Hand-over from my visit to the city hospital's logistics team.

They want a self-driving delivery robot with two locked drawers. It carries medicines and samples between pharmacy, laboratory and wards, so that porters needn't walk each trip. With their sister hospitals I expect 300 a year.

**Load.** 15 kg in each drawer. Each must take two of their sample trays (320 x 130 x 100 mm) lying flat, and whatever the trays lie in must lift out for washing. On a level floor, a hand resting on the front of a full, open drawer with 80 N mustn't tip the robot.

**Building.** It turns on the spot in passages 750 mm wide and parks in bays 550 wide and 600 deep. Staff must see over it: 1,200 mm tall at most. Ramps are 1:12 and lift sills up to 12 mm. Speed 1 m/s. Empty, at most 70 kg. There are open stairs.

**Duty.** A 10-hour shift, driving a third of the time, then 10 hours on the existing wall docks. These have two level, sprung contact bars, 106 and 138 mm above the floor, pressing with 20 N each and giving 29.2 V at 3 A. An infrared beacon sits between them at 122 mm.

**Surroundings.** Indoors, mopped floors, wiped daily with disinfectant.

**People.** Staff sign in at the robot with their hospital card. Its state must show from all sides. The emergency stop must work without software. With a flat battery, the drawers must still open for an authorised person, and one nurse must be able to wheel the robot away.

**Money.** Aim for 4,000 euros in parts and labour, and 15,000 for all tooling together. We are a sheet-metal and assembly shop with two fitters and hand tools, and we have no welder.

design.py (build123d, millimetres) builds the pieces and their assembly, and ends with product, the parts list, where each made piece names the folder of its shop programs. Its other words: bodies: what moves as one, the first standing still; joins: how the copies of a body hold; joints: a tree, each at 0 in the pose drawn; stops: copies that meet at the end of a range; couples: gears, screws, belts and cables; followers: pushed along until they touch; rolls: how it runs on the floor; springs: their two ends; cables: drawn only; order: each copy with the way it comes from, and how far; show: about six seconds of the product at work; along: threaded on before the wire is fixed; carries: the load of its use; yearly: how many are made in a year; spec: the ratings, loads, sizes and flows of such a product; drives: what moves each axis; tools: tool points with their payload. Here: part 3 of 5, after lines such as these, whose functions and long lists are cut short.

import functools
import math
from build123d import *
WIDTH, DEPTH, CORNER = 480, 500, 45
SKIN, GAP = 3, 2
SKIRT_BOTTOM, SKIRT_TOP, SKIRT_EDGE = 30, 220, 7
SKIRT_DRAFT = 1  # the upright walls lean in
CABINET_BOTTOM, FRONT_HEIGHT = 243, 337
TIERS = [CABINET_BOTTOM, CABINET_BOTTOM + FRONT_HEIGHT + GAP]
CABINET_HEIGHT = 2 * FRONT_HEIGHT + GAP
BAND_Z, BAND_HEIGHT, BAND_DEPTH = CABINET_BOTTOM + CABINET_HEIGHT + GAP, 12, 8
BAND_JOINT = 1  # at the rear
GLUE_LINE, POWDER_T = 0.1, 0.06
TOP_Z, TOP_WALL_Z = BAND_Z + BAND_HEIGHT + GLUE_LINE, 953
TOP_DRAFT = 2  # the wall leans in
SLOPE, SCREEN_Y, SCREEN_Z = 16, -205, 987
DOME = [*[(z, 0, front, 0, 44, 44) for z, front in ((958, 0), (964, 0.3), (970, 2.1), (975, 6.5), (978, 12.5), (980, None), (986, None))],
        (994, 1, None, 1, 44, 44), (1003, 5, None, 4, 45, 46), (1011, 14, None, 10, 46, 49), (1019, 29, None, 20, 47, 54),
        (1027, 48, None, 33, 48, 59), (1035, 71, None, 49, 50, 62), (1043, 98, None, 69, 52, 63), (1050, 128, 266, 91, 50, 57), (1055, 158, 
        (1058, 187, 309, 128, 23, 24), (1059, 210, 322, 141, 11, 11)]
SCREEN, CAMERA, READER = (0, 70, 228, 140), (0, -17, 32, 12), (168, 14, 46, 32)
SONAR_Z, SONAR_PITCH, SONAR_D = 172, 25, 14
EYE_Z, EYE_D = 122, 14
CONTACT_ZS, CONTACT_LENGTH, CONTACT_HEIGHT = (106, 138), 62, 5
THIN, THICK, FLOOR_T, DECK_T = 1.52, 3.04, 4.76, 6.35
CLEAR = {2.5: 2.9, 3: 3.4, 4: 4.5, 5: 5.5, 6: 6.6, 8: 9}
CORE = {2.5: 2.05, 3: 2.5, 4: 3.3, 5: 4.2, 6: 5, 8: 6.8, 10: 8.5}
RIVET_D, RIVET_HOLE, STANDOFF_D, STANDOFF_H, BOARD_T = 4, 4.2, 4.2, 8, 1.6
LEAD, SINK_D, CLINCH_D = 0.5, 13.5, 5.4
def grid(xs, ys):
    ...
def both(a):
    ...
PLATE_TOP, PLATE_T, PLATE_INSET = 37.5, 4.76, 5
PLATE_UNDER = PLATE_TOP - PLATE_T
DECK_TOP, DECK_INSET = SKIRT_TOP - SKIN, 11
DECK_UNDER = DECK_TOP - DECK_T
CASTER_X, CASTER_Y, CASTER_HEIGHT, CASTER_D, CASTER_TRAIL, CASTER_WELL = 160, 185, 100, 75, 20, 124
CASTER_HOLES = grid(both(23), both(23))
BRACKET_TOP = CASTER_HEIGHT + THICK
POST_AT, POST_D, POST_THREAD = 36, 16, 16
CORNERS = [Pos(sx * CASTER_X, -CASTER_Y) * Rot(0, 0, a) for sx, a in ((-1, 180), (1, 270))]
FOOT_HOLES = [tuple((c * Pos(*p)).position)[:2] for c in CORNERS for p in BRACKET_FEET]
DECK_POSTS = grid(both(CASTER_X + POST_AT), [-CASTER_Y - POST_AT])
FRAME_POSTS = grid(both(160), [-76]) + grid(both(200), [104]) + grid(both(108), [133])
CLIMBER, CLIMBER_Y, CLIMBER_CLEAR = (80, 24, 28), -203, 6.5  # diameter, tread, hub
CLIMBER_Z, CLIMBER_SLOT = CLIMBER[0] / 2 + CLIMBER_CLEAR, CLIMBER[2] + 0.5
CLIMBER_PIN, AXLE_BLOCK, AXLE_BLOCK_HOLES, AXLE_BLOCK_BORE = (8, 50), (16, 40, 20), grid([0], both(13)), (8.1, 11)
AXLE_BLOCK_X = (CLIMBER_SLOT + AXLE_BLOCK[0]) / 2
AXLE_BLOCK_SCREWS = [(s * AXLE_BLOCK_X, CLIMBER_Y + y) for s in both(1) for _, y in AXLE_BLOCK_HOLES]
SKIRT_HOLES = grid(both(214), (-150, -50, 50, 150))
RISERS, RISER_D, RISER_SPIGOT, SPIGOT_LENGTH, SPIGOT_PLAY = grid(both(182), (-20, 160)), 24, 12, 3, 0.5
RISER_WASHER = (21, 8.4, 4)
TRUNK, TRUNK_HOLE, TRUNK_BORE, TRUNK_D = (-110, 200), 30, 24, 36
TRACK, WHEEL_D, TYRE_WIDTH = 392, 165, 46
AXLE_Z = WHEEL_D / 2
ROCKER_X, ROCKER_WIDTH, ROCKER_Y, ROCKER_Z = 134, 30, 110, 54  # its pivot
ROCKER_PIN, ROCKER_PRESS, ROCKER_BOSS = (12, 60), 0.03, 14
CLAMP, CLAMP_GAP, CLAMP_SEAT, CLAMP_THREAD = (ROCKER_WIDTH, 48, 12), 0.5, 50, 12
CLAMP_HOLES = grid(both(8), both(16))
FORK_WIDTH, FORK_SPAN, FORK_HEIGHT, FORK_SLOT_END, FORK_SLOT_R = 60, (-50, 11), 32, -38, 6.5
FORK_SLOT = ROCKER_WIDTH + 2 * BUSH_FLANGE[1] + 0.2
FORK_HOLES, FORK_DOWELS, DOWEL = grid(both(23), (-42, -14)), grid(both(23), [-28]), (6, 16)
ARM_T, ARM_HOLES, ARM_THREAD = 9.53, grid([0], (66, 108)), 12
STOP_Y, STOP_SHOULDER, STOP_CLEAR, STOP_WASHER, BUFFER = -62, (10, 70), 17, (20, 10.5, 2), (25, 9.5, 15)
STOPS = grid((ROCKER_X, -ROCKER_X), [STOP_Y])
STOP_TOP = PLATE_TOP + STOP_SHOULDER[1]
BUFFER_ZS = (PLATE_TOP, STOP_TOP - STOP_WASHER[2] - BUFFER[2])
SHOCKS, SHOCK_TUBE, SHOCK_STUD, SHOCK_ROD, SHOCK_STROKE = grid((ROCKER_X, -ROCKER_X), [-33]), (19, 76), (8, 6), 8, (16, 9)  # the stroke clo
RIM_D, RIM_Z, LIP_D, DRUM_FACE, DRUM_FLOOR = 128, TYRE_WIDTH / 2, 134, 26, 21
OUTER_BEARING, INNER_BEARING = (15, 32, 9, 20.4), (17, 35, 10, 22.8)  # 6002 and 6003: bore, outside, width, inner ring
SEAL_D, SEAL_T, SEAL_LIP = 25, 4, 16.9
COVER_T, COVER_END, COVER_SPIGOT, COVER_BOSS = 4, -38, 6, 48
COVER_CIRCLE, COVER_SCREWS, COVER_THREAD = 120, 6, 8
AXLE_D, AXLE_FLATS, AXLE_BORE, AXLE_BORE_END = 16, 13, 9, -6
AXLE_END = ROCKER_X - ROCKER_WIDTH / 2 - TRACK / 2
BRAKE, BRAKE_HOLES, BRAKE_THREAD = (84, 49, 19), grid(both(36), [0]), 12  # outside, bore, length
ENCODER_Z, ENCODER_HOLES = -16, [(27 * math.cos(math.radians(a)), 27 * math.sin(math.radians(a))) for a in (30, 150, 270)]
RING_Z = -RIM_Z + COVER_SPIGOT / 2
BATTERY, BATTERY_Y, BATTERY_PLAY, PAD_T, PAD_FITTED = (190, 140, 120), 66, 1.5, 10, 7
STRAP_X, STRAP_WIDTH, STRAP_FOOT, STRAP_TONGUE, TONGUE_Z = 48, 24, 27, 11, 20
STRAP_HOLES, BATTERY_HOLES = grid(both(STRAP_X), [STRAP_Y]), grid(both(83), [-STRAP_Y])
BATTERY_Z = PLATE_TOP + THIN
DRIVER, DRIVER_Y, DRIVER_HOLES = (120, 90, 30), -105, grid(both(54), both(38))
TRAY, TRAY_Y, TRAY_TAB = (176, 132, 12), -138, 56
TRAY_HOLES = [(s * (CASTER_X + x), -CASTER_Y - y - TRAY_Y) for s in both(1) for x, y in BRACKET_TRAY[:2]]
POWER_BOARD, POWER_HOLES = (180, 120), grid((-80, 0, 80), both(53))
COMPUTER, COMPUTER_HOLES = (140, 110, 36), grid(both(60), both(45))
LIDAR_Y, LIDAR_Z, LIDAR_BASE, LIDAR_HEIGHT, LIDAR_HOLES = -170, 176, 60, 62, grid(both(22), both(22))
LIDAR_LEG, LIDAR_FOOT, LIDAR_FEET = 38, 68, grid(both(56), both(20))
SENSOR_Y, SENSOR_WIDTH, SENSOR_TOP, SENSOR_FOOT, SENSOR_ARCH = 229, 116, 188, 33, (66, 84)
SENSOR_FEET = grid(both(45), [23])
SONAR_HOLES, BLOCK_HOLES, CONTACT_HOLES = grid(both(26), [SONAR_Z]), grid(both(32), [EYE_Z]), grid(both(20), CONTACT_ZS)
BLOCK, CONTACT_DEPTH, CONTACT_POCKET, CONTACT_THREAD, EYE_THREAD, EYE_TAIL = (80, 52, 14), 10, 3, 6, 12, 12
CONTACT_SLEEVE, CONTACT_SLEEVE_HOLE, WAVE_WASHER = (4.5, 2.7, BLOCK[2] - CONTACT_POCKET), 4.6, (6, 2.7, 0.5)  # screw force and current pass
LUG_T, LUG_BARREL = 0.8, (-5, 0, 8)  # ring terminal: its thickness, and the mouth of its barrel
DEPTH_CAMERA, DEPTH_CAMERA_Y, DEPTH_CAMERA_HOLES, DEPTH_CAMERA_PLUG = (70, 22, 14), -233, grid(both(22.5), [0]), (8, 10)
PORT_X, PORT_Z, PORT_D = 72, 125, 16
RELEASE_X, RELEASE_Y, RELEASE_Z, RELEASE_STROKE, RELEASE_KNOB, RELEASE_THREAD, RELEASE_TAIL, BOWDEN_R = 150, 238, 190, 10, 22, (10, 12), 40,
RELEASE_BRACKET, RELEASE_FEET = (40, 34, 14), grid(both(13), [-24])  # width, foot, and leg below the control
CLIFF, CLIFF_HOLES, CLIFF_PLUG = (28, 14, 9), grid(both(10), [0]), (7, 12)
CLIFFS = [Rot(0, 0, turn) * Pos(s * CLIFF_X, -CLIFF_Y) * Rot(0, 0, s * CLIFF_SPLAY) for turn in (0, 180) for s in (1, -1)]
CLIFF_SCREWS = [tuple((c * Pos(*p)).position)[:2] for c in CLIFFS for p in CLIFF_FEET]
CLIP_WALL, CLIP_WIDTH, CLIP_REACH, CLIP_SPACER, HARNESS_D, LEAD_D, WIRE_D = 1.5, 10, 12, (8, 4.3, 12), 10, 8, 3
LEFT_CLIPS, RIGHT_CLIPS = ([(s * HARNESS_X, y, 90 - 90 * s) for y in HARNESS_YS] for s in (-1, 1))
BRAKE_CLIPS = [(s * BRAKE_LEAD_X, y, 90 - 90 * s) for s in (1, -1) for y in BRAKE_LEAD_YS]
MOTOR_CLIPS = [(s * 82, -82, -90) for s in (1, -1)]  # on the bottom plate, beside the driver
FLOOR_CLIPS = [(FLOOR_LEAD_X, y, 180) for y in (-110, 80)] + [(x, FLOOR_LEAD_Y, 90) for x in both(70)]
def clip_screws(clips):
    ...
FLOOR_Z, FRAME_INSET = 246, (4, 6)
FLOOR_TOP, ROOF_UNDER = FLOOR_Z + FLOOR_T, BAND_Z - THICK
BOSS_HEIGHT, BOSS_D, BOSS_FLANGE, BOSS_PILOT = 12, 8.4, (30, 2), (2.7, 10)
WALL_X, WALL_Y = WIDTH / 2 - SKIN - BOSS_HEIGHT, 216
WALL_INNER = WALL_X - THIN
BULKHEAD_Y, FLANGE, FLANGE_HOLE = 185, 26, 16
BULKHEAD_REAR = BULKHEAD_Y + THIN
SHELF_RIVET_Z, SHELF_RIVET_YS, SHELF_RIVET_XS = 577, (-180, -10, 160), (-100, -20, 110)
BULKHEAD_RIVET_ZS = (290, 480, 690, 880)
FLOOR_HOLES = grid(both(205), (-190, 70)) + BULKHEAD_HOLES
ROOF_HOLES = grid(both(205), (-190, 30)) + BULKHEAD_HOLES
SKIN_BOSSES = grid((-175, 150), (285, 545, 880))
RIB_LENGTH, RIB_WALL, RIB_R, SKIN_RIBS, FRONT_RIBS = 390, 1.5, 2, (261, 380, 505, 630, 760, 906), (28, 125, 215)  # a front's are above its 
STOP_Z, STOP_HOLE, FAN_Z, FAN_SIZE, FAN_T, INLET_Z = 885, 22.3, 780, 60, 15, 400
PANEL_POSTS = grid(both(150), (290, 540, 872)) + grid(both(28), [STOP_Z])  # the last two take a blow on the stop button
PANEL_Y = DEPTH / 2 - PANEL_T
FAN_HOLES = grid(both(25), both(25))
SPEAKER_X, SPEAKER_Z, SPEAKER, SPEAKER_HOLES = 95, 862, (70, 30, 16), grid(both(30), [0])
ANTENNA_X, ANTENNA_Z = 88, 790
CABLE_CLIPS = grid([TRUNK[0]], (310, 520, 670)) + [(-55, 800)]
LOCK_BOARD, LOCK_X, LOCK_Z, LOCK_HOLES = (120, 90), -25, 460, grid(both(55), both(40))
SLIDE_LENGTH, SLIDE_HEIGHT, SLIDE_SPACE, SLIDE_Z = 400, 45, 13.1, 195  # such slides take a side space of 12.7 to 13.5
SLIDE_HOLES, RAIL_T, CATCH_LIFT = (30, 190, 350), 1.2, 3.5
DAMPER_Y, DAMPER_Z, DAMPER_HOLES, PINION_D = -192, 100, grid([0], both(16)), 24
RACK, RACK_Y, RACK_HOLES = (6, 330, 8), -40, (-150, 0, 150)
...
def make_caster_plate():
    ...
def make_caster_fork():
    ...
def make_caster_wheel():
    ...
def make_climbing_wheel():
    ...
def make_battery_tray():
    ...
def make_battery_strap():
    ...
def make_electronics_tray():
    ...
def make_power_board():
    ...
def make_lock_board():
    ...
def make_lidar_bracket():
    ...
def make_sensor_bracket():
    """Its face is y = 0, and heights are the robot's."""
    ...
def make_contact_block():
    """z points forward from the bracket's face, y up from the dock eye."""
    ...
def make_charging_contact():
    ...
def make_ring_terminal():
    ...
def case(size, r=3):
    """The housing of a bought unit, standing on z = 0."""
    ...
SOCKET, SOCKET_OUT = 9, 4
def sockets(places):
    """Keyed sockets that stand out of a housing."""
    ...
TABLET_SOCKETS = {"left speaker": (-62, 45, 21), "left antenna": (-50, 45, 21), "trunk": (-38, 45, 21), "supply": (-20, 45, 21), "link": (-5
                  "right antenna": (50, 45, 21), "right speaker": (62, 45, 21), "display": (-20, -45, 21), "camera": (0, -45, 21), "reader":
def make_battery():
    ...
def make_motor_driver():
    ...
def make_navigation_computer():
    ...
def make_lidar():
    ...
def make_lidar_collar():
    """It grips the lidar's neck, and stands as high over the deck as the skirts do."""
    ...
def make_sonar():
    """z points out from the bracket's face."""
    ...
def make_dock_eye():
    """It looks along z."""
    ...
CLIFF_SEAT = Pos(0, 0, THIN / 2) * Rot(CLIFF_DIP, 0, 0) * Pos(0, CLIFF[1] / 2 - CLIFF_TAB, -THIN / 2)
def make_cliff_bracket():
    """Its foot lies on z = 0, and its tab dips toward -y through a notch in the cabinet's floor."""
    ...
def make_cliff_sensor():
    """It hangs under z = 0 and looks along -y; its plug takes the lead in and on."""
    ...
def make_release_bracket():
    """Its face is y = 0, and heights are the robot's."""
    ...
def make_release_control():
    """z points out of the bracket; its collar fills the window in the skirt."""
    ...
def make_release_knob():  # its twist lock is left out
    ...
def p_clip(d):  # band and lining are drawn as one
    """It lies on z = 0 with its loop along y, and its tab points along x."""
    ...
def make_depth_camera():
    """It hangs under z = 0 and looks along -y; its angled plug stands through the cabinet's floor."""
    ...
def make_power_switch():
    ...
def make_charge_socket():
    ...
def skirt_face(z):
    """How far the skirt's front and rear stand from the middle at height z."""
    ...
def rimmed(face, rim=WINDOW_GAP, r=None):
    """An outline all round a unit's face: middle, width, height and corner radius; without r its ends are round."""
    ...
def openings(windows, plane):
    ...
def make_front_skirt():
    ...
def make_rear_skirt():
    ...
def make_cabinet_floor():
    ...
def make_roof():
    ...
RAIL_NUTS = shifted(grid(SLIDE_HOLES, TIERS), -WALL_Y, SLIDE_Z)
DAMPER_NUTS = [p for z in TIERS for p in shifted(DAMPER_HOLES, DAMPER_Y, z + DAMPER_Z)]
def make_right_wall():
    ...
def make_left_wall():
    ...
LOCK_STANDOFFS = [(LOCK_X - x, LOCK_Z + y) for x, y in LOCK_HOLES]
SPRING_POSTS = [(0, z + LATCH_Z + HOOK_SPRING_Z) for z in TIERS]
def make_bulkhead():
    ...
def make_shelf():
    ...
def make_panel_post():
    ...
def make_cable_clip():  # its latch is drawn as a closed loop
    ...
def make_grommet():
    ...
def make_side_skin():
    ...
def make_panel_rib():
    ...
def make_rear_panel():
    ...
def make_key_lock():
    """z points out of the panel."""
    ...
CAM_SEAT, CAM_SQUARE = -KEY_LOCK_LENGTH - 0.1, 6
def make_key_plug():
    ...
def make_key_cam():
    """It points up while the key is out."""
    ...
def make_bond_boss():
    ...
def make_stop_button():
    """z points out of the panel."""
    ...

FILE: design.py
def make_latch_hook():
    """Flat about its pivot: x points to the rear, y up."""
    catch, front, tang = STRIKE_WINDOW[2] - TOOTH_PLAY - PIVOT_Y, -TAIL_HALF, HOOK_SPRING_Z
    nose = [(front, 11), (-35, 11), (-35, 4.5), (catch - 1.5, -3), (catch, -3), (catch, 2.5), (-13, 2.5), (front, -5)]
    foot = [(front, tang + 2.5), (front - 8, tang + 2), (front - 8, tang - 2), (front, tang - 2.5), (front, tang - 5), (0, tang - 5)]
    heel = [(TAIL_HALF, -6), (HEEL_END, HEEL_UNDER), (HEEL_END, HEEL_TOP), (TAIL_HALF, HEEL_TOP)]
    with BuildPart() as hook:
        with BuildSketch():
            Polygon(*nose, *foot, *heel, (TAIL_HALF, 8), (-1, TAIL_TOP), (front, TAIL_TOP), align=None)
            Circle(PIVOT_D / 2, mode=Mode.SUBTRACT)
        extrude(amount=THICK / 2, both=True)
        fillet([hook.edges().filter_by(Axis.Z).sort_by_distance(p)[0] for p in ((front, 11), (-35, 11), (-1, TAIL_TOP), (front, TAIL_TOP), (0, tang - 5))], 2)
    return hook.part


CLIP_Z = -PIN_SHOULDER - CLIP_T - 0.05
PIN_RELIEF = (4.6, 2)


def make_latch_pin():
    with BuildPart() as pin:
        revolve(turned(LATCH_PIN), Axis.Z)
        with BuildSketch():
            RegularPolygon(PIN_FLATS / 2, 6, major_radius=False)
        extrude(amount=3 * UPRIGHT_X, both=True, mode=Mode.INTERSECT)
        add(tube(10, CLIP_GROOVE, CLIP_T + 0.05, CLIP_Z), mode=Mode.SUBTRACT)  # DIN 6799 5
        add(tube(8, *PIN_RELIEF, UPRIGHT_X), mode=Mode.SUBTRACT)
    return pin.part


EJECTOR_RELIEF = (12.6, 1.5)
EJECTOR_NOSE_OUTLINE = [(0, EJECTOR_NOSE), (EJECTOR_THREAD, EJECTOR_NOSE, 0.8), (EJECTOR_THREAD, THICK), (0, THICK)]


def make_ejector_sleeve():
    with BuildPart() as sleeve:
        with BuildSketch(Plane.XY.offset(THICK)):
            RegularPolygon(EJECTOR_FLATS / 2, 6, major_radius=False)
        extrude(amount=EJECTOR_END - THICK)
        revolve(turned(EJECTOR_NOSE_OUTLINE), Axis.Z)  # M14x1
        add(tube(16, *EJECTOR_RELIEF, THICK - EJECTOR_RELIEF[1]), mode=Mode.SUBTRACT)
        holes([(0, 0)], PLUNGER_D)
        holes([(0, 0)], CORE[10], Plane.XY.offset(EJECTOR_END), EJECTOR_END - EJECTOR_NOSE - EJECTOR_WALL)
        holes([(0, 0)], 10, Plane.XY.offset(EJECTOR_END), EJECTOR_PLUG + 3)
    return sleeve.part


def make_ejector_plunger():
    return revolved(PLUNGER)


def make_ejector_spring():
    return coil(*EJECTOR_SPRING)


def make_hook_spring():
    return coil(*HOOK_SPRING)


SERVO_EAR, SERVO_TOP = 2.5, UPRIGHT_X - 10  # standard servo: the case's top is 10 from the ears' seat, the arm 13 to 17.5


def make_servo():
    with BuildPart() as servo:
        with BuildSketch(Plane.YZ.offset(SERVO_TOP)), Locations((SERVO_Y, SERVO_Z + SERVO_OFFSET)):
            RectangleRounded(*SERVO[:2], 1.5)
        extrude(amount=SERVO[2])
        with BuildSketch(Plane.YZ.offset(UPRIGHT_X - SERVO_EAR)), Locations((SERVO_Y, SERVO_Z + SERVO_OFFSET)):
            RectangleRounded(SERVO[0] - 1, 55, 2)
        extrude(amount=SERVO_EAR)
        holes(SERVO_HOLES, 4, Plane.YZ)
        holes([(SERVO_Y, SERVO_Z)], 6, Plane.YZ.offset(SERVO_TOP), 8)
    return servo.part


def make_servo_arm():
    with BuildPart() as arm:
        with BuildSketch(Plane.YZ.offset(-2)), Locations(Pos(SERVO_Y, SERVO_Z) * Rot(0, 0, HORN_REST - 90)):
            Circle(5.5)
            with Locations((HORN_LENGTH / 2, 0)):
                SlotCenterToCenter(HORN_LENGTH, 2 * HORN_TIP)
        extrude(amount=4.5)
        with BuildSketch(Plane.YZ), Locations((SERVO_Y, SERVO_Z)):
            Circle(2.97)
        extrude(amount=SERVO_TOP + 8)
    return arm.part


def make_closure_sensor():
    near, far = CLOSURE_SPAN
    return revolved([(0, near), (CLOSURE_D, near, LEAD), (CLOSURE_D, far - 8), (6.5, far - 8), (6.5, far), (0, far)])


# ================================================================ top
def top_rows(inset=0.0):
    """Sections of the top from its wall up: z, half width, front, rear and the two corner radii; with inset, of the room in it."""
    rows = []
    for z, side, front, rear, *radii in [(TOP_WALL_Z, 0, 0, 0, None, None), *DOME]:
        lean = (z - TOP_Z) * math.tan(math.radians(TOP_DRAFT))
        ahead = -SCREEN_Y - (z - SCREEN_Z) / math.tan(math.radians(SLOPE)) if front is None else DEPTH / 2 - lean - front
        rows.append((z, WIDTH / 2 - lean - side, ahead, DEPTH / 2 - lean - rear, *(r or CORNER - lean for r in radii)))
    inner = [(rows[0][0], *(v - inset for v in rows[0][1:]))]
    for before, row, after in zip(rows, rows[1:], rows[2:] + rows[-1:]):
        slopes = [math.atan2(after[0] - before[0], before[k] - after[k]) for k in (1, 2, 3)]
        drop = inset * max(map(math.cos, slopes))
        steps = [(inset - drop * math.cos(a)) / math.sin(a) for a in slopes]
        inner.append((row[0] - drop, *(v - s for v, s in zip(row[1:4], steps)), row[4] - 2 * steps[0] + steps[1], row[5] - steps[0]))
    return inner


def top_section(z, half, ahead, rear, front_r, rear_r):
    with BuildSketch(Plane.XY.offset(z)) as section:
        with Locations((0, (rear - ahead) / 2)):
            Rectangle(2 * half, rear + ahead)
        fillet(section.vertices().group_by(Axis.Y)[0], front_r)
        fillet(section.vertices().group_by(Axis.Y)[-1], rear_r)
    return section.face()


@functools.cache
def top_body(inset=0.0, below=0.0):
    with BuildPart() as body:
        extrude(plan(inset - below * math.tan(math.radians(TOP_DRAFT)), TOP_Z - below), TOP_WALL_Z - TOP_Z + below, taper=TOP_DRAFT)
        loft([top_section(*row).moved(Pos(0, 0, row[0])) for row in top_rows(inset)])
    return body.part


TOP_WINDOWS = [rimmed(face, r=4) for face in (SCREEN, CAMERA, READER)]


def make_top_cover():
    with BuildPart() as cover:
        add(top_body())
        add(top_body(SKIN, 1), mode=Mode.SUBTRACT)
        extrude(openings(TOP_WINDOWS, FACET), 2 * SKIN, both=True, mode=Mode.SUBTRACT)
    return cover.part


def make_light_band():
    with BuildPart() as band:
        with BuildSketch():
            add(plan())
            add(plan(BAND_DEPTH), mode=Mode.SUBTRACT)
            with Locations((0, DEPTH / 2)):
                Rectangle(BAND_JOINT, 4 * BAND_DEPTH, mode=Mode.SUBTRACT)
        extrude(amount=BAND_HEIGHT)
    return band.part


def make_led_strip():
    with BuildPart() as strip:
        with BuildSketch():
            add(plan(BAND_DEPTH))
            add(plan(BAND_DEPTH + STRIP_T), mode=Mode.SUBTRACT)
            with Locations((GROMMETS[1][0] + 15, DEPTH / 2)):
                Rectangle(20, 40, mode=Mode.SUBTRACT)
        extrude(amount=STRIP_HEIGHT)
    return strip.part


INSERT_HOLE = (5, 10)


def make_top_block():
    """About its insert, on the roof; it reaches over the light band to the top's wall."""
    low, high = BAND_HEIGHT + 1, TOP_WALL_Z - BAND_Z - 1
    wall = lambda z: WIDTH / 2 - SKIN - TOP_BLOCKS[-1][0] - (z - BAND_HEIGHT) * math.tan(math.radians(TOP_DRAFT))
    with BuildPart() as block:
        with BuildSketch(Plane.XZ) as side:
            Polygon((-9, 0), (20, 0), (20, low), (wall(low), low), (wall(high), high), (14, high), (-9, low + 2), align=None)
            fillet(side.vertices().sort_by_distance((20, low))[0], 3.5)
        extrude(amount=BLOCK_WIDTH / 2, both=True)
        with Locations(Rot(180, 0, 0)):
            add(drilled(*INSERT_HOLE), mode=Mode.SUBTRACT)
    return block.part

def make_console():
    (front, low), (rear, high) = CONSOLE_LINE
    foot, deck = BAND_Z + THIN / 2, FACET.offset(-CONSOLE_DEPTH)
    with BuildPart() as console:
        extrude(folded([(front, BAND_Z), (front, low), (rear, high), (rear, foot), (rear + CONSOLE_FOOT, foot)], THIN, Plane.YZ), CONSOLE_X, both=True)
        wing = tuple(FACET.from_local_coords((0, CONSOLE_WING[1], -CONSOLE_DEPTH - THIN / 2)))[1:]
        extrude(folded([(front, BAND_Z), (front, low), wing], THIN, Plane.YZ), CONSOLE_WING[0], dir=X)
        holes(DISPLAY_HOLES + READER_HOLES + CAMERA_HOLES, CLEAR[4], deck, 2 * THIN)
        holes(MODULE_PLUGS.values(), 10, deck, 2 * THIN)
        holes(CONSOLE_HOLES, CLEAR[4], Plane.XY.offset(foot), THIN)
        extrude(openings([rimmed(CONSOLE_WINDOW, 0, 10)], across(rear)), THIN, both=True, mode=Mode.SUBTRACT)
    return console.part


def make_console_grommet():
    with BuildPart() as grommet:
        for rim, y, length in ((0.6, -THIN / 2 - 2, 2), (0, -THIN / 2, THIN), (3, THIN / 2, 2)):
            extrude(openings([rimmed(CONSOLE_WINDOW, rim, 10 + rim)], across(y)), length, dir=Y)
        extrude(openings([rimmed(CONSOLE_WINDOW, -3, 7)], Plane.XZ), 4, both=True, mode=Mode.SUBTRACT)
    return grommet.part


def module(face, housing, places, plug):
    """A unit under the slope: its housing on the console, its face in the window."""
    with BuildPart() as unit:
        extrude(openings([housing], Plane.XY.offset(-CONSOLE_DEPTH)), CONSOLE_DEPTH - MODULE_TOP)
        extrude(openings([(*face, 3)], Plane.XY), -MODULE_TOP)
        holes(places, 4, Plane.XY.offset(-CONSOLE_DEPTH), 7)
        with Locations((*plug, -CONSOLE_DEPTH)):
            Cylinder(4, SOCKET_OUT, align=HIGH)
    return unit.part


PICTURE = (0, SCREEN[1], 207, 129, 1)


def make_display():
    with BuildPart() as display:
        add(module(SCREEN, DISPLAY_HOUSING, DISPLAY_HOLES, MODULE_PLUGS["display"]))
        extrude(openings([rimmed(PICTURE[:4], r=2)], Plane.XY), -2, mode=Mode.SUBTRACT)
    return display.part


def make_display_glass():
    with BuildPart() as glass:
        extrude(openings([PICTURE], Plane.XY), -2)
    return glass.part


LAMPS = [(x, CAMERA[1], 8, 9, 2) for x in both(10.5)]


def make_camera():
    with BuildPart() as camera:
        add(module(CAMERA, CAMERA_HOUSING, CAMERA_HOLES, MODULE_PLUGS["camera"]))
        extrude(openings(LAMPS, Plane.XY), -2, mode=Mode.SUBTRACT)
        holes([CAMERA[:2]], 7, depth=0.5)
    return camera.part


def make_camera_lamp():
    with BuildPart() as lamp:
        extrude(openings([(0, 0, *LAMPS[0][2:])], Plane.XY), -2)
    return lamp.part


def make_reader():
    return module(READER, READER_HOUSING, READER_HOLES, MODULE_PLUGS["reader"])


def corners(x, y, w, h, r):
    return [(x + sx * w / 2, y + sy * h / 2, r) for sx, sy in ((-1, -1), (1, -1), (1, 1), (-1, 1))]


SCREEN_RIM, CAMERA_RIM, READER_RIM = (corners(*housing) for housing in (DISPLAY_HOUSING, CAMERA_HOUSING, READER_HOUSING))
CAMERA_NECK = [(x, SCREEN_RIM[0][1], r) for x, _, r in CAMERA_RIM[:2]]
# Gaskets: the corners of the outline, and the windows
SCREEN_GASKET = ([SCREEN_RIM[0], CAMERA_NECK[0], *CAMERA_RIM[:2], CAMERA_NECK[1], *SCREEN_RIM[1:]], TOP_WINDOWS[:2])
READER_GASKET = (READER_RIM, TOP_WINDOWS[2:])


def gasket(outline, windows):
    with BuildPart() as foam:
        with BuildSketch() as blank:
            Polygon(*[corner[:2] for corner in outline], align=None)
            fillet(blank.vertices(), outline[0][2])
        extrude(amount=GASKET_T)
        extrude(openings(windows, Plane.XY), GASKET_T, mode=Mode.SUBTRACT)
    return foam.part


def make_screen_gasket():
    return gasket(*SCREEN_GASKET)


def make_reader_gasket():
    return gasket(*READER_GASKET)


def make_screen_computer():
    with BuildPart() as computer:
        add(case((TABLET[0] + 26, TABLET[1], 2)))
        add(case(TABLET, 4))
        holes(TABLET_HOLES, CLEAR[4])
        with Locations((0, 0, TABLET[2])), GridLocations(10, 0, 11, 1):
            Box(4, TABLET[1] - 20, 8, mode=Mode.SUBTRACT)
        sockets(TABLET_SOCKETS.values())
    return computer.part


# ================================================================ fasteners
# Machine screws without a lock nut are bought with a locking patch, which their standard names leave out
KEY_SIZE = {"cap": {2.5: 2, 3: 2.5, 4: 3, 5: 4, 6: 5}, "button": {3: 2, 4: 2.5, 5: 3, 6: 4, 8: 5}}
HEAD = {"cap": {2.5: (4.5, 2.5), 3: (5.5, 3), 4: (7, 4), 5: (8.5, 5), 6: (10, 6)}, "button": {3: (5.7, 1.65), 4: (7.6, 2.2), 5: (9.5, 2.75), 6: (10.5, 3.3), 8: (14, 4.4)}}


def keyed(outline, top, flats, depth):
    with BuildPart() as fastener:
        revolve(turned(outline), Axis.Z)
        with BuildSketch(Plane.XY.offset(top)):
            RegularPolygon(flats / 2, 6, major_radius=False)
        extrude(amount=-depth, mode=Mode.SUBTRACT)
    return fastener.part


@functools.cache
def cap(d, length):
    head, high = HEAD["cap"][d]
    return keyed([(0, -length), (d, -length, d / 10), (d, 0), (head, 0), (head, high, d / 10), (0, high)], high, KEY_SIZE["cap"][d], 0.55 * high)


@functools.cache
def button(d, length):
    head, high = HEAD["button"][d]
    dome = [(head, 0.15 * high), (0.9 * head, 0.4 * high), (0.72 * head, 0.75 * high), (0.5 * head, high)]
    return keyed([(0, -length), (d, -length, d / 10), (d, 0), (head, 0), *dome, (0, high)], high, KEY_SIZE["button"][d], 0.6 * high)


def make_hexagon_screw():
    with BuildPart() as screw:
        with BuildSketch():
            RegularPolygon(3.5, 6, major_radius=False)
        extrude(amount=2.8)
        revolve(turned([(0, -10), (4, -10, 0.4), (4, 0), (0, 0)]), Axis.Z)
    return screw.part


def make_one_way_screw():  # the ramps beside its slot are left out
    head, high = HEAD["button"][4]
    with BuildPart() as screw:
        revolve(turned([(0, -12), (4, -12, 0.4), (4, 0), (head, 0), (head, 0.3 * high), (0.6 * head, high), (0, high)]), Axis.Z)
        with Locations((0, 0, high)):
            Box(head, 1, 1, align=HIGH, mode=Mode.SUBTRACT)
    return screw.part


def dowel(d, length):
    return revolved([(0, 0), (d, 0, d / 10), (d, length, d / 10), (0, length)])


def make_countersunk_screw():
    return keyed([(0, -20), (6, -20, 0.6), (6, -3.72), (13.44, 0), (0, 0)], 0, 4, 2.6)


def make_set_screw():
    return keyed([(0, -EJECTOR_PLUG), (10, -EJECTOR_PLUG, 0.6), (10, 0), (0, 0)], 0, 5, 3.9)


def make_tapping_screw():
    with BuildPart() as screw:
        revolve(turned([(0, -9.5), (0.7, -9.5), (3.5, -6.7), (3.5, 0), (6.6, 0), (6.6, 1.7), (4.5, 2.9), (0, 2.9)]), Axis.Z)
        with Locations((0, 0, 2.9)), PolarLocations(0, 2, angular_range=180):
            Box(3.5, 0.8, 3.2, mode=Mode.SUBTRACT)
    return screw.part


def make_rivet():
    grip = 2 * THIN
    return revolved([(0, 2.4), (3, 2.1), (5.6, 1.2), (7, 0), (RIVET_D, 0), (RIVET_D, -grip), (7, -grip), (5.6, -grip - 1.2), (3, -grip - 2.1), (0, -grip - 2.4)])


def nut(d, flats, high, collar=0.0):
    with BuildPart() as piece:
        with BuildSketch():
            RegularPolygon(flats / 2, 6, major_radius=False)
        extrude(amount=high)
        Cylinder(0.45 * flats, high + collar, align=LOW)
        Hole(d / 2)
    return piece.part


def make_clinch_nut():
    return revolved([(4, -0.9), (CLINCH_D, -0.9), (CLINCH_D, 0), (7.9, 0), (7.9, 2), (4, 2)])


def make_e_clip():
    with BuildPart() as clip:
        with BuildSketch():
            Circle(5.5)
            Circle(CLIP_GROOVE / 2, mode=Mode.SUBTRACT)
            Rectangle(6, 4.2, align=(Align.MIN, Align.CENTER), mode=Mode.SUBTRACT)
        extrude(amount=CLIP_T)
    return clip.part


# ================================================================ where the copies stand
def at(point, way=Z):
    """A place whose z axis points that way."""
    return Plane(Vector(point), z_dir=way).location


def level(places, z, way=Z):
    return [at((x, y, z), way) for x, y in places]


def upright(places, y, way):
    return [at((x, y, z), way) for x, z in places]


def sides(places, x, way):
    """On the right and then on the left; way is 1 outward and -1 inward."""
    return [at((s * x, y, z), X * s * way) for s in (1, -1) for y, z in places]


def each(frames, places):
    return [frame * place for frame in frames for place in places]


def facing(point, way):
    """A place that looks that way, with its own y axis up."""
    return Plane(Vector(point), x_dir=Z.cross(way), z_dir=way).location


def clipped(clips, z, hanging=False):
    return [Pos(x, y, z) * Rot(0, 0, way) * Rot(180 * hanging, 0, 0) for x, y, way in clips]


HALF_TURN = [Rot(0, 0, 0), Rot(0, 0, 180)]
HUBS = each(HALF_TURN, [Plane.YZ.location * Pos(0, AXLE_Z, TRACK / 2)])
CARRIERS = [Pos(s * ROCKER_X, 0, 0) for s in (1, -1)]
FORKS = each(CARRIERS, [Pos(0, ROCKER_Y, PLATE_TOP)])
CASTERS = [Pos(s * CASTER_X, CASTER_Y) for s in (1, -1)] + [Pos(c.position) for c in CORNERS]
ENDS = each(HALF_TURN, [Pos(0, -SENSOR_Y, 0)])
DRAWERS = [Pos(0, 0, z) for z in TIERS]
LATCHES = [Pos(0, BULKHEAD_REAR, z + LATCH_Z) for z in TIERS]
SLIDES = each(DRAWERS, [Pos(WALL_INNER, -WALL_Y, SLIDE_Z) * Rot(0, 180, 0), Pos(-WALL_INNER, -WALL_Y, SLIDE_Z)])
DAMPERS = each(DRAWERS, [facing((WALL_INNER, DAMPER_Y, DAMPER_Z), -X)])
POWER_AT = Pos(0, TRAY_Y, BRACKET_TOP + STANDOFF_H)
LOCK_AT = facing((LOCK_X, BULKHEAD_Y + STANDOFF_H, LOCK_Z), Y)
COMPUTER_AT, DRIVER_AT, TABLET_AT = Pos(0, BATTERY_Y, DECK_UNDER - COMPUTER[2]), Pos(0, DRIVER_Y, PLATE_TOP), Pos(0, TABLET_Y, BAND_Z)
BATTERY_AT, SLOPE_AT = Pos(0, BATTERY_Y, BATTERY_Z), FACET.location
PORT_WAY = Vector(0, math.cos(math.radians(SKIRT_DRAFT)), math.sin(math.radians(SKIRT_DRAFT)))
PORTS = [at((x, skirt_face(PORT_Z), PORT_Z), PORT_WAY) for x in both(PORT_X)]
PIVOT_AT = Plane.YZ.location * Pos(PIVOT_Y, 0, 0)
EJECTOR_AT = at((EJECTOR_X, 0, 0), Y)
DOWN = Rot(180, 0, 0)
RELEASES = [Pos(s * RELEASE_X, RELEASE_Y, 0) for s in (1, -1)]
CLIFFS_AT = each([Pos(0, 0, FLOOR_TOP)], CLIFFS)

AT = {
    "Bottom plate": [Pos(0, 0, PLATE_UNDER)],
    "Caster bracket": each(CORNERS, [Pos(0, 0, PLATE_TOP)]),
    "Caster screw": each(CASTERS[2:], level(CASTER_HOLES, CASTER_HEIGHT - 3, -Z)),
    "Caster nut": each(CASTERS[2:], level(CASTER_HOLES, BRACKET_TOP)),
    "Rear caster screw": each(CASTERS[:2], level(CASTER_HOLES, CASTER_HEIGHT - 3, -Z)),
    "Climbing wheel": [at((0, CLIMBER_Y, CLIMBER_Z), X)],
    "Climbing axle": [at((-CLIMBER_PIN[1] / 2, CLIMBER_Y, CLIMBER_Z), X)],
    "Axle block": each([Pos(0, CLIMBER_Y, PLATE_TOP)], each(HALF_TURN, [Pos(AXLE_BLOCK_X, 0, 0)])),
    "Axle block screw": level(AXLE_BLOCK_SCREWS, PLATE_TOP + AXLE_BLOCK[2]),
    "Caster wheel": each(CASTERS, [at((0, CASTER_TRAIL, CASTER_D / 2), X)]),
    "Foot screw": level(FOOT_HOLES, PLATE_TOP + THICK),
    "Deck post": each(CORNERS, [Pos(POST_AT, POST_AT, BRACKET_TOP)]),
    "Post screw": each(CORNERS, [at((POST_AT, POST_AT, CASTER_HEIGHT), -Z)]),
    "Frame post": level(FRAME_POSTS, PLATE_TOP),
    "Frame post screw": level(FRAME_POSTS, PLATE_UNDER, -Z),
    "Fork dowel": each(FORKS, level(FORK_DOWELS, -PLATE_T)),
    "Fork screw": each(FORKS, level(FORK_HOLES, FORK_HEIGHT)),
    "Pivot bush": each(CARRIERS, sides([(ROCKER_Y, ROCKER_Z)], FORK_SLOT / 2, 1)),
    "Pivot pin": each(CARRIERS, [at((-ROCKER_PIN[1] / 2, ROCKER_Y, ROCKER_Z), X)]),
    "Caster arm": [CARRIERS[0] * Pos(0, 0, CASTER_HEIGHT), CARRIERS[1] * Pos(0, 0, CASTER_HEIGHT + ARM_T) * Rot(0, 180, 0)],
    "Arm screw": each(CARRIERS, level(ARM_HOLES, CASTER_HEIGHT + ARM_T)),
    "Stop screw": level(STOPS, PLATE_TOP),
    "Stop screw nut": level(STOPS, PLATE_UNDER, -Z),
    "Rocker damper": level(SHOCKS, DECK_UNDER),
    "Stop washer": level(STOPS, STOP_TOP - STOP_WASHER[2]),
    "Buffer": [Pos(x, y, z) for x, y in STOPS for z in BUFFER_ZS],
    "Axle clamp": each(CARRIERS, [Pos(0, 0, AXLE_Z + AXLE_FLATS / 2)]),
    "Clamp screw": each(CARRIERS, level(CLAMP_HOLES, AXLE_Z + AXLE_FLATS / 2 + CLAMP[2])),
    "Brake screw": each(HUBS, level(BRAKE_HOLES, AXLE_END, -Z)),
    "Encoder screw": each(HUBS, level(ENCODER_HOLES, ENCODER_Z - BOARD_T, -Z)),
    "Lead seal": [hub * turn * Pos(0, 0, AXLE_END) for hub, turn in zip(HUBS, HALF_TURN)],
    "Drum bearing": each(HUBS, [Pos(0, 0, DRUM_FLOOR)]),
    "Cover bearing": each(HUBS, [Pos(0, 0, -RIM_Z - INNER_BEARING[2])]),
    "Cover ring": each(HUBS, [Pos(0, 0, RING_Z)]),
    "Cover screw": each(HUBS, [p * Pos(0, 0, -RIM_Z - COVER_T) * DOWN for p in PolarLocations(COVER_CIRCLE / 2, COVER_SCREWS)]),
    "Battery strap": [BATTERY_AT * Pos(x, 0, 0) for x in both(STRAP_X)],
    "Battery pad": [BATTERY_AT * Pos(x, 0, BATTERY[2] + PAD_FITTED - PAD_T) for x in both(STRAP_X)],
    "Strap screw": each([BATTERY_AT], level(STRAP_HOLES, THIN)),
    "Battery tray screw": each([BATTERY_AT], level(BATTERY_HOLES, 0)),
    "Driver screw": each([DRIVER_AT], level(DRIVER_HOLES, 4)),
    "Tray screw": level(shifted(TRAY_HOLES, 0, TRAY_Y), BRACKET_TOP + THIN),
    "Power standoff": level(shifted(POWER_HOLES, 0, TRAY_Y), BRACKET_TOP),
    "Power board screw": each([POWER_AT], level(POWER_HOLES, BOARD_T)),
    "Sensor foot screw": each(ENDS, level(SENSOR_FEET, PLATE_TOP + THICK)),
    "Sonar": each(ENDS, [facing((0, 0, SONAR_Z), -Y)]),
    "Sensor screw": each(ENDS, upright(SONAR_HOLES, THICK, Y)),
    "Block screw": each(ENDS[:1], upright(BLOCK_HOLES, THICK, Y)),
    "Contact block": [facing((0, -SENSOR_Y, EYE_Z), -Y)],
    "Charging contact": [facing((0, -SENSOR_Y - BLOCK[2] + CONTACT_POCKET, z), -Y) for z in CONTACT_ZS],
    "Ring terminal": [Pos(CONTACT_HOLES[0][0], -SENSOR_Y, z) * Rot(-90, 0, 0) for z in CONTACT_ZS],
    "Contact sleeve": upright(CONTACT_HOLES, -SENSOR_Y - CONTACT_SLEEVE[2], Y),
    "Contact washer": [at((x, LUG_T * (x < 0) - SENSOR_Y, z), Y) for x, z in CONTACT_HOLES],
    "Contact screw": [at((x, LUG_T * (x < 0) + WAVE_WASHER[2] - SENSOR_Y, z), Y) for x, z in CONTACT_HOLES],
    "Depth camera screw": level(shifted(DEPTH_CAMERA_HOLES, 0, DEPTH_CAMERA_Y), FLOOR_TOP),
    "Lidar": [Pos(0, LIDAR_Y, LIDAR_Z)],
    "Lidar screw": level(shifted(LIDAR_HOLES, 0, LIDAR_Y), LIDAR_Z - THICK, -Z),
    "Lidar bracket screw": level(shifted(LIDAR_FEET, 0, LIDAR_Y), DECK_UNDER - THICK, -Z),
    "Computer screw": level(shifted(COMPUTER_HOLES, 0, BATTERY_Y), DECK_TOP),
    "Release bracket screw": each(RELEASES, level(RELEASE_FEET, DECK_UNDER - THICK, -Z)),
    "Release control": each(RELEASES, [facing((0, 0, RELEASE_Z), Y)]),
    "Release nut": each(RELEASES, [facing((0, -THICK, RELEASE_Z), -Y)]),
    "Harness clip": clipped(LEFT_CLIPS, DECK_UNDER, True),
    "Lead clip": clipped(RIGHT_CLIPS, DECK_UNDER, True) + clipped(MOTOR_CLIPS, PLATE_TOP + CLIP_SPACER[2]),
    "Wire clip": clipped(BRAKE_CLIPS, DECK_UNDER, True) + clipped(FLOOR_CLIPS, FLOOR_TOP),
    "Deck clip screw": level(clip_screws(LEFT_CLIPS + RIGHT_CLIPS + BRAKE_CLIPS), DECK_UNDER - CLIP_WALL, -Z),
    "Floor clip screw": level(clip_screws(FLOOR_CLIPS), FLOOR_TOP + CLIP_WALL),
    "Clip spacer": level(clip_screws(MOTOR_CLIPS), PLATE_TOP),
    "Motor clip screw": level(clip_screws(MOTOR_CLIPS), PLATE_TOP + CLIP_SPACER[2] + CLIP_WALL),
    "Cliff sensor": each(CLIFFS_AT, [CLIFF_SEAT]),
    "Cliff sensor screw": each(CLIFFS_AT, each([CLIFF_SEAT], level(CLIFF_HOLES, THIN))),
    "Cliff bracket screw": level(CLIFF_SCREWS, FLOOR_TOP + THIN),
    "Deck screw": level(DECK_POSTS + FRAME_POSTS, DECK_TOP - 0.03),
    "Riser": level(RISERS, DECK_TOP),
    "Riser washer": level(RISERS, DECK_UNDER, -Z) + level(RISERS, FLOOR_TOP + THIN),
    "Riser screw": level(RISERS, DECK_UNDER - RISER_WASHER[2], -Z) + level(RISERS, FLOOR_TOP + THIN + RISER_WASHER[2]),
    "Skirt washer": level(SKIRT_HOLES, SKIRT_TOP),
    "Skirt screw": level(SKIRT_HOLES, SKIRT_TOP + 0.8),  # hexagon heads, which a spanner reaches through the slot
    "Port nut": each(PORTS, [Pos(0, 0, -SKIN) * DOWN]),
    "Floor screw": level(FLOOR_HOLES, FLOOR_TOP + THIN),
    "Roof screw": level(ROOF_HOLES, ROOF_UNDER - THIN, -Z),
    "Roof nut": level(ROOF_HOLES, BAND_Z) + level(ROOF_MOUNTS, ROOF_UNDER, -Z),
    "Frame rivet": sides(grid([BULKHEAD_Y + FLANGE_HOLE], BULKHEAD_RIVET_ZS) + grid(SHELF_RIVET_YS, [SHELF_RIVET_Z]), WALL_X, 1) + upright(grid(SHELF_RIVET_XS, [SHELF_RIVET_Z]), BULKHEAD_REAR, Y),
    "Panel post": upright(PANEL_POSTS, BULKHEAD_REAR, Y),
    "Panel post screw": upright(PANEL_POSTS, BULKHEAD_Y, -Y),
    "Panel screw": upright(PANEL_POSTS, DEPTH / 2, Y),
    "Bulkhead standoff": upright(LOCK_STANDOFFS + SPRING_POSTS, BULKHEAD_Y, Y),
    "Lock board screw": each([LOCK_AT], level(LOCK_HOLES, BOARD_T)),
    "Cable clip": [facing((x, BULKHEAD_REAR, z), Y) for x, z in CABLE_CLIPS],
    "Grommet": level(GROMMETS, ROOF_UNDER),
    "Side skin": [Pos(0, 0, CABINET_BOTTOM), Pos(0, 0, CABINET_BOTTOM + CABINET_HEIGHT) * Rot(0, 180, 0)],
    "Bond boss": sides(SKIN_BOSSES, WALL_X + BOSS_HEIGHT, -1) + each(DRAWERS, upright(FRONT_BOSSES, DRAWER_WALL_Y - BOSS_HEIGHT, Y)),
    "Boss screw": sides(SKIN_BOSSES, WALL_INNER, -1) + each(DRAWERS, upright(FRONT_BOSSES, DRAWER_WALL_Y + THIN, Y)),
    "Panel rib": ([facing((s * (WALL_X + BOSS_HEIGHT / 2), 0, z), Y) for s in (1, -1) for z in SKIN_RIBS]
                  + each(DRAWERS, [facing((0, DRAWER_WALL_Y - BOSS_HEIGHT / 2, z), X) for z in FRONT_RIBS])),
    "Interlock rail": [drawer * Pos(-DRAWER_X - LOCK_RAIL[0] / 2, 0, z) * Rot(0, turn, 0) for drawer, z, turn in zip(DRAWERS, LOCK_RAIL_ZS, (0, 180))],
    "Rail screw": [drawer * at((THIN - DRAWER_X, y, z), X) for drawer, z in zip(DRAWERS, LOCK_RAIL_ZS) for y in LOCK_RAIL_HOLES],
    "Interlock guide": [Pos(ROD_X, ROD_Y, z) for z in GUIDE_ZS],
    "Guide screw": [at((-WALL_X, y, z), -X) for y, z in GUIDE_SCREWS],
    "Wall nut": sides(RAIL_NUTS, WALL_X, 1) + [at((WALL_X, y, z), X) for y, z in DAMPER_NUTS],
    "Slide wall screw": each(DRAWERS, sides([(y - WALL_Y, SLIDE_Z) for y in SLIDE_HOLES], WALL_INNER - RAIL_T, -1)),
    "Damper screw": each(DAMPERS, level(DAMPER_HOLES, 2)),
    "Damper rack": each(DRAWERS, [Pos(DRAWER_X + RACK[0] / 2, RACK_Y, RACK_Z)]),
    "Rack screw": each(DRAWERS, [at((DRAWER_X - THIN, RACK_Y + y, RACK_Z), -X) for y in RACK_HOLES]),
    "Slide tray screw": each(DRAWERS, sides([(y - WALL_Y, SLIDE_Z) for y in SLIDE_HOLES], DRAWER_X - THIN, -1)),
    "Drawer rivet": each(DRAWERS, sides(grid([DRAWER_RIVET_Y], DRAWER_RIVET_ZS), DRAWER_X, 1) + level(grid(DRAWER_RIVET_XS, [DRAWER_RIVET_Y]), DRAWER_Z, -Z)),
    "Bin": each(DRAWERS, [Pos(0, y, DRAWER_Z + THIN + POWDER_T + BIN[2]) * DOWN for y in BIN_YS]),
    "Strike screw": each(LATCHES, upright(STRIKE_HOLES, STRIKE_Y - THIN, -Y)),
    "Latch screw": each(LATCHES, upright(LATCH_HOLES, -THIN, -Y)),
    "Latch pin": each(LATCHES, [PIVOT_AT]),
    "Latch nut": each(LATCHES, [PIVOT_AT * Pos(0, 0, UPRIGHT_X + THICK)]),
    "Latch clip": each(LATCHES, [PIVOT_AT * Pos(0, 0, CLIP_Z + 0.03) * Rot(0, 0, 180)]),
    "Hook spring": each(LATCHES, [at((0, 0, HOOK_SPRING_Z), Y)]),
    "Servo screw": each(LATCHES, [at((UPRIGHT_X - SERVO_EAR, y, z), -X) for y, z in SERVO_SCREWS]),
    "Ejector": each(LATCHES, [EJECTOR_AT]),
    "Ejector spring": each(LATCHES, [EJECTOR_AT * Pos(0, 0, PISTON_Y + PISTON_LENGTH)]),
    "Ejector nut": each(LATCHES, [EJECTOR_AT * Pos(0, 0, -THIN) * DOWN]),
    "Ejector plug": each(LATCHES, [EJECTOR_AT * Pos(0, 0, EJECTOR_END)]),
    "Closure sensor": each(LATCHES, [at((EJECTOR_X, 0, CLOSURE_Z), Y)]),
    "Closure nut": each(LATCHES, [at((EJECTOR_X, THICK, CLOSURE_Z), Y)]),
    "Key lock": [facing((x, DEPTH / 2, z), Y) for x, z in KEY_LOCKS],
    "Key lock nut": [facing((x, PANEL_Y, z), -Y) * Rot(0, 0, 30) for x, z in KEY_LOCKS],
    "Cam screw": upright(KEY_LOCKS, DEPTH / 2 + CAM_SEAT - KEY_CAM[2], -Y),

    "Speaker": [facing((x, PANEL_Y, SPEAKER_Z), -Y) for x in both(SPEAKER_X)],
    "Antenna": [facing((x, PANEL_Y, ANTENNA_Z), -Y) for x in both(ANTENNA_X)],
    "Fan screw": upright(shifted(FAN_HOLES, 0, FAN_Z), DEPTH / 2, Y),
    "Fan nut": upright(shifted(FAN_HOLES, 0, FAN_Z), PANEL_Y - FAN_T, -Y),
    "Speaker screw": upright([p for x in both(SPEAKER_X) for p in shifted(SPEAKER_HOLES, x, SPEAKER_Z)], DEPTH / 2, Y),
    "Light band": [Pos(0, 0, BAND_Z)],
    "Top block": [Pos(x, y, BAND_Z) * HALF_TURN[x < 0] for x, y in TOP_BLOCKS],
    "Top insert": level(TOP_BLOCKS, BAND_Z, -Z),
    "Top screw": level(TOP_BLOCKS, ROOF_UNDER - THIN, -Z),
    "Console screw": level(CONSOLE_HOLES, BAND_Z + THIN),
    "Module screw": each([SLOPE_AT], level(DISPLAY_HOLES + READER_HOLES + CAMERA_HOLES, -CONSOLE_DEPTH - THIN, -Z)),
    "Camera lamp": [SLOPE_AT * Pos(*lamp[:2]) for lamp in LAMPS],
    "Screen computer screw": each([TABLET_AT], level(TABLET_HOLES, 2)),
}


def put(piece, places):
    return [place * piece for place in (AT[places] if isinstance(places, str) else places)]


if __name__ == "__main__":
    drum_inner, drum_outer = bearing_rings(*OUTER_BEARING)
    cover_inner, cover_outer = bearing_rings(*INNER_BEARING)
    standoff = tube(STANDOFF_D, 3, STANDOFF_H)
    bond_boss, rivet = make_bond_boss(), make_rivet()
    assembly = Compound(children=[
        *put(make_bottom_plate(), "Bottom plate"),  # Bottom plate
        *put(make_caster_bracket(), "Caster bracket"),  # Caster bracket
        *put(make_caster_plate(), CASTERS),  # Caster plate
        *put(make_caster_fork(), CASTERS),  # Caster fork
        *put(make_caster_wheel(), "Caster wheel"),  # Caster wheel
        *put(button(6, 14), "Caster screw"),  # Caster screw
        *put(nut(6, 10, 5.2, 1.8), "Caster nut"),  # Caster nut
        *put(button(6, 12), "Rear caster screw"),  # Rear caster screw
        *put(make_climbing_wheel(), "Climbing wheel"),  # Climbing wheel
        *put(dowel(*CLIMBER_PIN), "Climbing axle"),  # Climbing axle
        *put(make_axle_block(), "Axle block"),  # Axle block
        *put(cap(5, 25), "Axle block screw"),  # Axle block screw
        *put(button(5, 8), "Foot screw"),  # Foot screw
        *put(make_deck_post(), "Deck post"),  # Deck post
        *put(button(6, 16), "Post screw"),  # Post screw
        *put(make_frame_post(), "Frame post"),  # Frame post
        *put(button(6, 16), "Frame post screw"),  # Frame post screw
        *put(make_pivot_fork(), FORKS),  # Pivot fork
        *put(dowel(*DOWEL), "Fork dowel"),  # Fork dowel
        *put(cap(5, 40), "Fork screw"),  # Fork screw
        *put(make_pivot_bush(), "Pivot bush"),  # Pivot bush
        *put(dowel(*ROCKER_PIN), "Pivot pin"),  # Pivot pin
        *put(make_wheel_carrier(), CARRIERS),  # Wheel carrier
        *put(make_caster_arm(), "Caster arm"),  # Caster arm
        *put(cap(6, 20), "Arm screw"),  # Arm screw
        *put(make_stop_screw(), "Stop screw"),  # Stop screw
        *put(nut(8, 13, 6.8), "Stop screw nut"),  # Stop screw nut
        *put(tube(*STOP_WASHER), "Stop washer"),  # Stop washer
        *put(tube(*BUFFER), "Buffer"),  # Buffer
        *put(make_rocker_damper(), "Rocker damper"),  # Rocker damper
        *put(make_rocker_damper_rod(), "Rocker damper"),  # Rocker damper rod
        *put(make_brake(), HUBS),  # Brake
        *put(make_brake_lever(), HUBS),  # Brake lever
        *put(make_brake_disc(), HUBS),  # Brake disc
        *put(cap(5, 40), "Brake screw"),  # Brake screw
        *put(make_axle_clamp(), "Axle clamp"),  # Axle clamp
        *put(cap(5, 20), "Clamp screw"),  # Clamp screw
        *put(make_axle(), HUBS),  # Axle
        *put(make_key(), HUBS),  # Key
        *put(make_stator(), HUBS),  # Stator
        *put(make_encoder_board(), HUBS),  # Encoder board
        *put(cap(2.5, 6), "Encoder screw"),  # Encoder screw
        *put(make_lead_seal(), "Lead seal"),  # Lead seal
        *put(make_hub_drum(), HUBS),  # Hub drum
        *put(make_magnet_ring(), HUBS),  # Magnet ring
        *put(drum_inner, "Drum bearing"),  # Drum bearing inner
        *put(drum_outer, "Drum bearing"),  # Drum bearing outer
        *put(make_hub_cover(), HUBS),  # Hub cover
        *put(cover_inner, "Cover bearing"),  # Cover bearing inner
        *put(cover_outer, "Cover bearing"),  # Cover bearing outer
        *put(tube(88, 72, 3, -RIM_Z), HUBS),  # Encoder ring
        *put(tube(SEAL_D, SEAL_LIP, SEAL_T, COVER_END + LEAD), HUBS),  # Shaft seal
        *put(make_o_ring(), "Cover ring"),  # Cover ring
        *put(cap(3, 10), "Cover screw"),  # Cover screw
        *put(make_tyre(), HUBS),  # Tyre
        Pos(0, BATTERY_Y, PLATE_TOP) * make_battery_tray(),  # Battery tray-1
        *put(button(5, 6), "Battery tray screw"),  # Battery tray screw
        BATTERY_AT * make_battery(),  # Battery-1
        *put(make_battery_strap(), "Battery strap"),  # Battery strap
        *put(case((STRAP_WIDTH - 2, BATTERY[1] - 10, PAD_T)), "Battery pad"),  # Battery pad
        *put(button(5, 12), "Strap screw"),  # Strap screw
        DRIVER_AT * make_motor_driver(),  # Motor driver-1
        *put(button(4, 8), "Driver screw"),  # Driver screw
        Pos(0, TRAY_Y, BRACKET_TOP) * make_electronics_tray(),  # Electronics tray-1
        *put(button(3, 5), "Tray screw"),  # Tray screw
        *put(standoff, "Power standoff"),  # Power standoff
        POWER_AT * make_power_board(),  # Power board-1
        *put(button(3, 6), "Power board screw"),  # Power board screw
        *put(make_sensor_bracket(), ENDS),  # Sensor bracket
        *put(button(5, 8), "Sensor foot screw"),  # Sensor foot screw
        *put(make_sonar(), "Sonar"),  # Sonar
        *put(make_contact_block(), "Contact block"),  # Contact block
        *put(make_charging_contact(), "Charging contact"),  # Charging contact
        *put(make_ring_terminal(), "Ring terminal"),  # Ring terminal
        *put(tube(*CONTACT_SLEEVE), "Contact sleeve"),  # Contact sleeve
        *put(tube(*WAVE_WASHER), "Contact washer"),  # Contact washer
        *put(cap(2.5, 16), "Contact screw"),  # Contact screw
        *put(make_dock_eye(), "Contact block"),  # Dock eye
        Pos(0, DEPTH_CAMERA_Y, FLOOR_Z) * make_depth_camera(),  # Depth camera-1
        *put(button(3, 10), "Depth camera screw"),  # Depth camera screw
        *put(button(4, 8), "Sensor screw"),  # Sensor screw
        *put(button(4, 12), "Block screw"),  # Block screw
        Pos(0, 0, DECK_UNDER) * make_deck(),  # Deck-1
        *put(make_countersunk_screw(), "Deck screw"),  # Deck screw
        *put(make_lidar_bracket(), "Lidar"),  # Lidar bracket
        *put(make_lidar(), "Lidar"),  # Lidar
        Pos(0, LIDAR_Y, DECK_UNDER) * make_lidar_collar(),  # Lidar collar-1
        *put(button(3, 8), "Lidar screw"),  # Lidar screw
        *put(button(4, 8), "Lidar bracket screw"),  # Lidar bracket screw
        COMPUTER_AT * make_navigation_computer(),  # Navigation computer-1
        *put(button(4, 12), "Computer screw"),  # Computer screw
        *put(make_release_bracket(), RELEASES),  # Release bracket
        *put(button(4, 8), "Release bracket screw"),  # Release bracket screw
        *put(make_release_control(), "Release control"),  # Release control
        *put(make_release_knob(), "Release control"),  # Release knob
        *put(nut(RELEASE_THREAD[0], 16, 5), "Release nut"),  # Release nut
        *put(p_clip(HARNESS_D), "Harness clip"),  # Harness clip
        *put(p_clip(LEAD_D), "Lead clip"),  # Lead clip
        *put(p_clip(WIRE_D), "Wire clip"),  # Wire clip
        *put(tube(*CLIP_SPACER), "Clip spacer"),  # Clip spacer
        *put(button(4, 6), "Deck clip screw"),  # Deck clip screw
        *put(button(4, 6), "Floor clip screw"),  # Floor clip screw
        *put(button(4, 20), "Motor clip screw"),  # Motor clip screw
        *put(make_riser(), "Riser"),  # Riser
        *put(tube(*RISER_WASHER), "Riser washer"),  # Riser washer
        *put(button(8, 20), "Riser screw"),  # Riser screw
        Pos(*TRUNK, DECK_TOP) * make_trunk_sleeve(),  # Trunk sleeve-1
        HALF_TURN[0] * make_front_skirt(),  # Front skirt-1
        HALF_TURN[1] * make_rear_skirt(),  # Rear skirt-1
        *put(tube(9, 4.3, 0.8), "Skirt washer"),  # Skirt washer
        *put(make_hexagon_screw(), "Skirt screw"),  # Skirt screw
        PORTS[0] * make_power_switch(),  # Power switch-1
        PORTS[1] * make_charge_socket(),  # Charge socket-1
        *put(nut(PORT_D, 19, 3), "Port nut"),  # Port nut
        Pos(0, 0, FLOOR_Z) * make_cabinet_floor(),  # Cabinet floor-1
        *put(make_cliff_bracket(), CLIFFS_AT),  # Cliff bracket
        *put(button(3, 6), "Cliff bracket screw"),  # Cliff bracket screw
        *put(make_cliff_sensor(), "Cliff sensor"),  # Cliff sensor
        *put(button(3, 6), "Cliff sensor screw"),  # Cliff sensor screw
        Pos(0, 0, 0) * make_right_wall(),  # Right wall-1
        Pos(0, 0, 0) * make_left_wall(),  # Left wall-1
        Pos(0, 0, 0) * make_bulkhead(),  # Bulkhead-1
        Pos(0, 0, 0) * make_shelf(),  # Shelf-1
        Pos(0, 0, ROOF_UNDER) * make_roof(),  # Roof-1
        *put(button(4, 6), "Floor screw"),  # Floor screw
        *put(make_clinch_nut(), "Roof nut"),  # Roof nut
        *put(make_clinch_nut(), "Wall nut"),  # Wall nut
        *put(button(4, 8), "Roof screw"),  # Roof screw
        *put(rivet, "Frame rivet"),  # Frame rivet
        *put(make_panel_post(), "Panel post"),  # Panel post
        *put(button(4, 10), "Panel post screw"),  # Panel post screw
        *put(standoff, "Bulkhead standoff"),  # Bulkhead standoff
        LOCK_AT * make_lock_board(),  # Lock board-1
        *put(button(3, 6), "Lock board screw"),  # Lock board screw
        *put(make_cable_clip(), "Cable clip"),  # Cable clip
        *put(make_grommet(), "Grommet"),  # Grommet
        *put(make_side_skin(), "Side skin"),  # Side skin
        *put(bond_boss, "Bond boss"),  # Bond boss
        *put(make_tapping_screw(), "Boss screw"),  # Boss screw
        *put(make_panel_rib(), "Panel rib"),  # Panel rib
        Pos(0, 0, 0) * make_rear_panel(),  # Rear panel-1
        *put(make_one_way_screw(), "Panel screw"),  # Panel screw
        *put(make_key_lock(), "Key lock"),  # Key lock
        *put(make_key_plug(), "Key lock"),  # Key plug
        *put(make_key_cam(), "Key lock"),  # Key cam
        *put(button(4, 6), "Cam screw"),  # Cam screw
        *put(nut(KEY_LOCK_D, 22, 3), "Key lock nut"),  # Key lock nut
        facing((0, DEPTH / 2, STOP_Z), Y) * make_stop_button(),  # Stop button-1
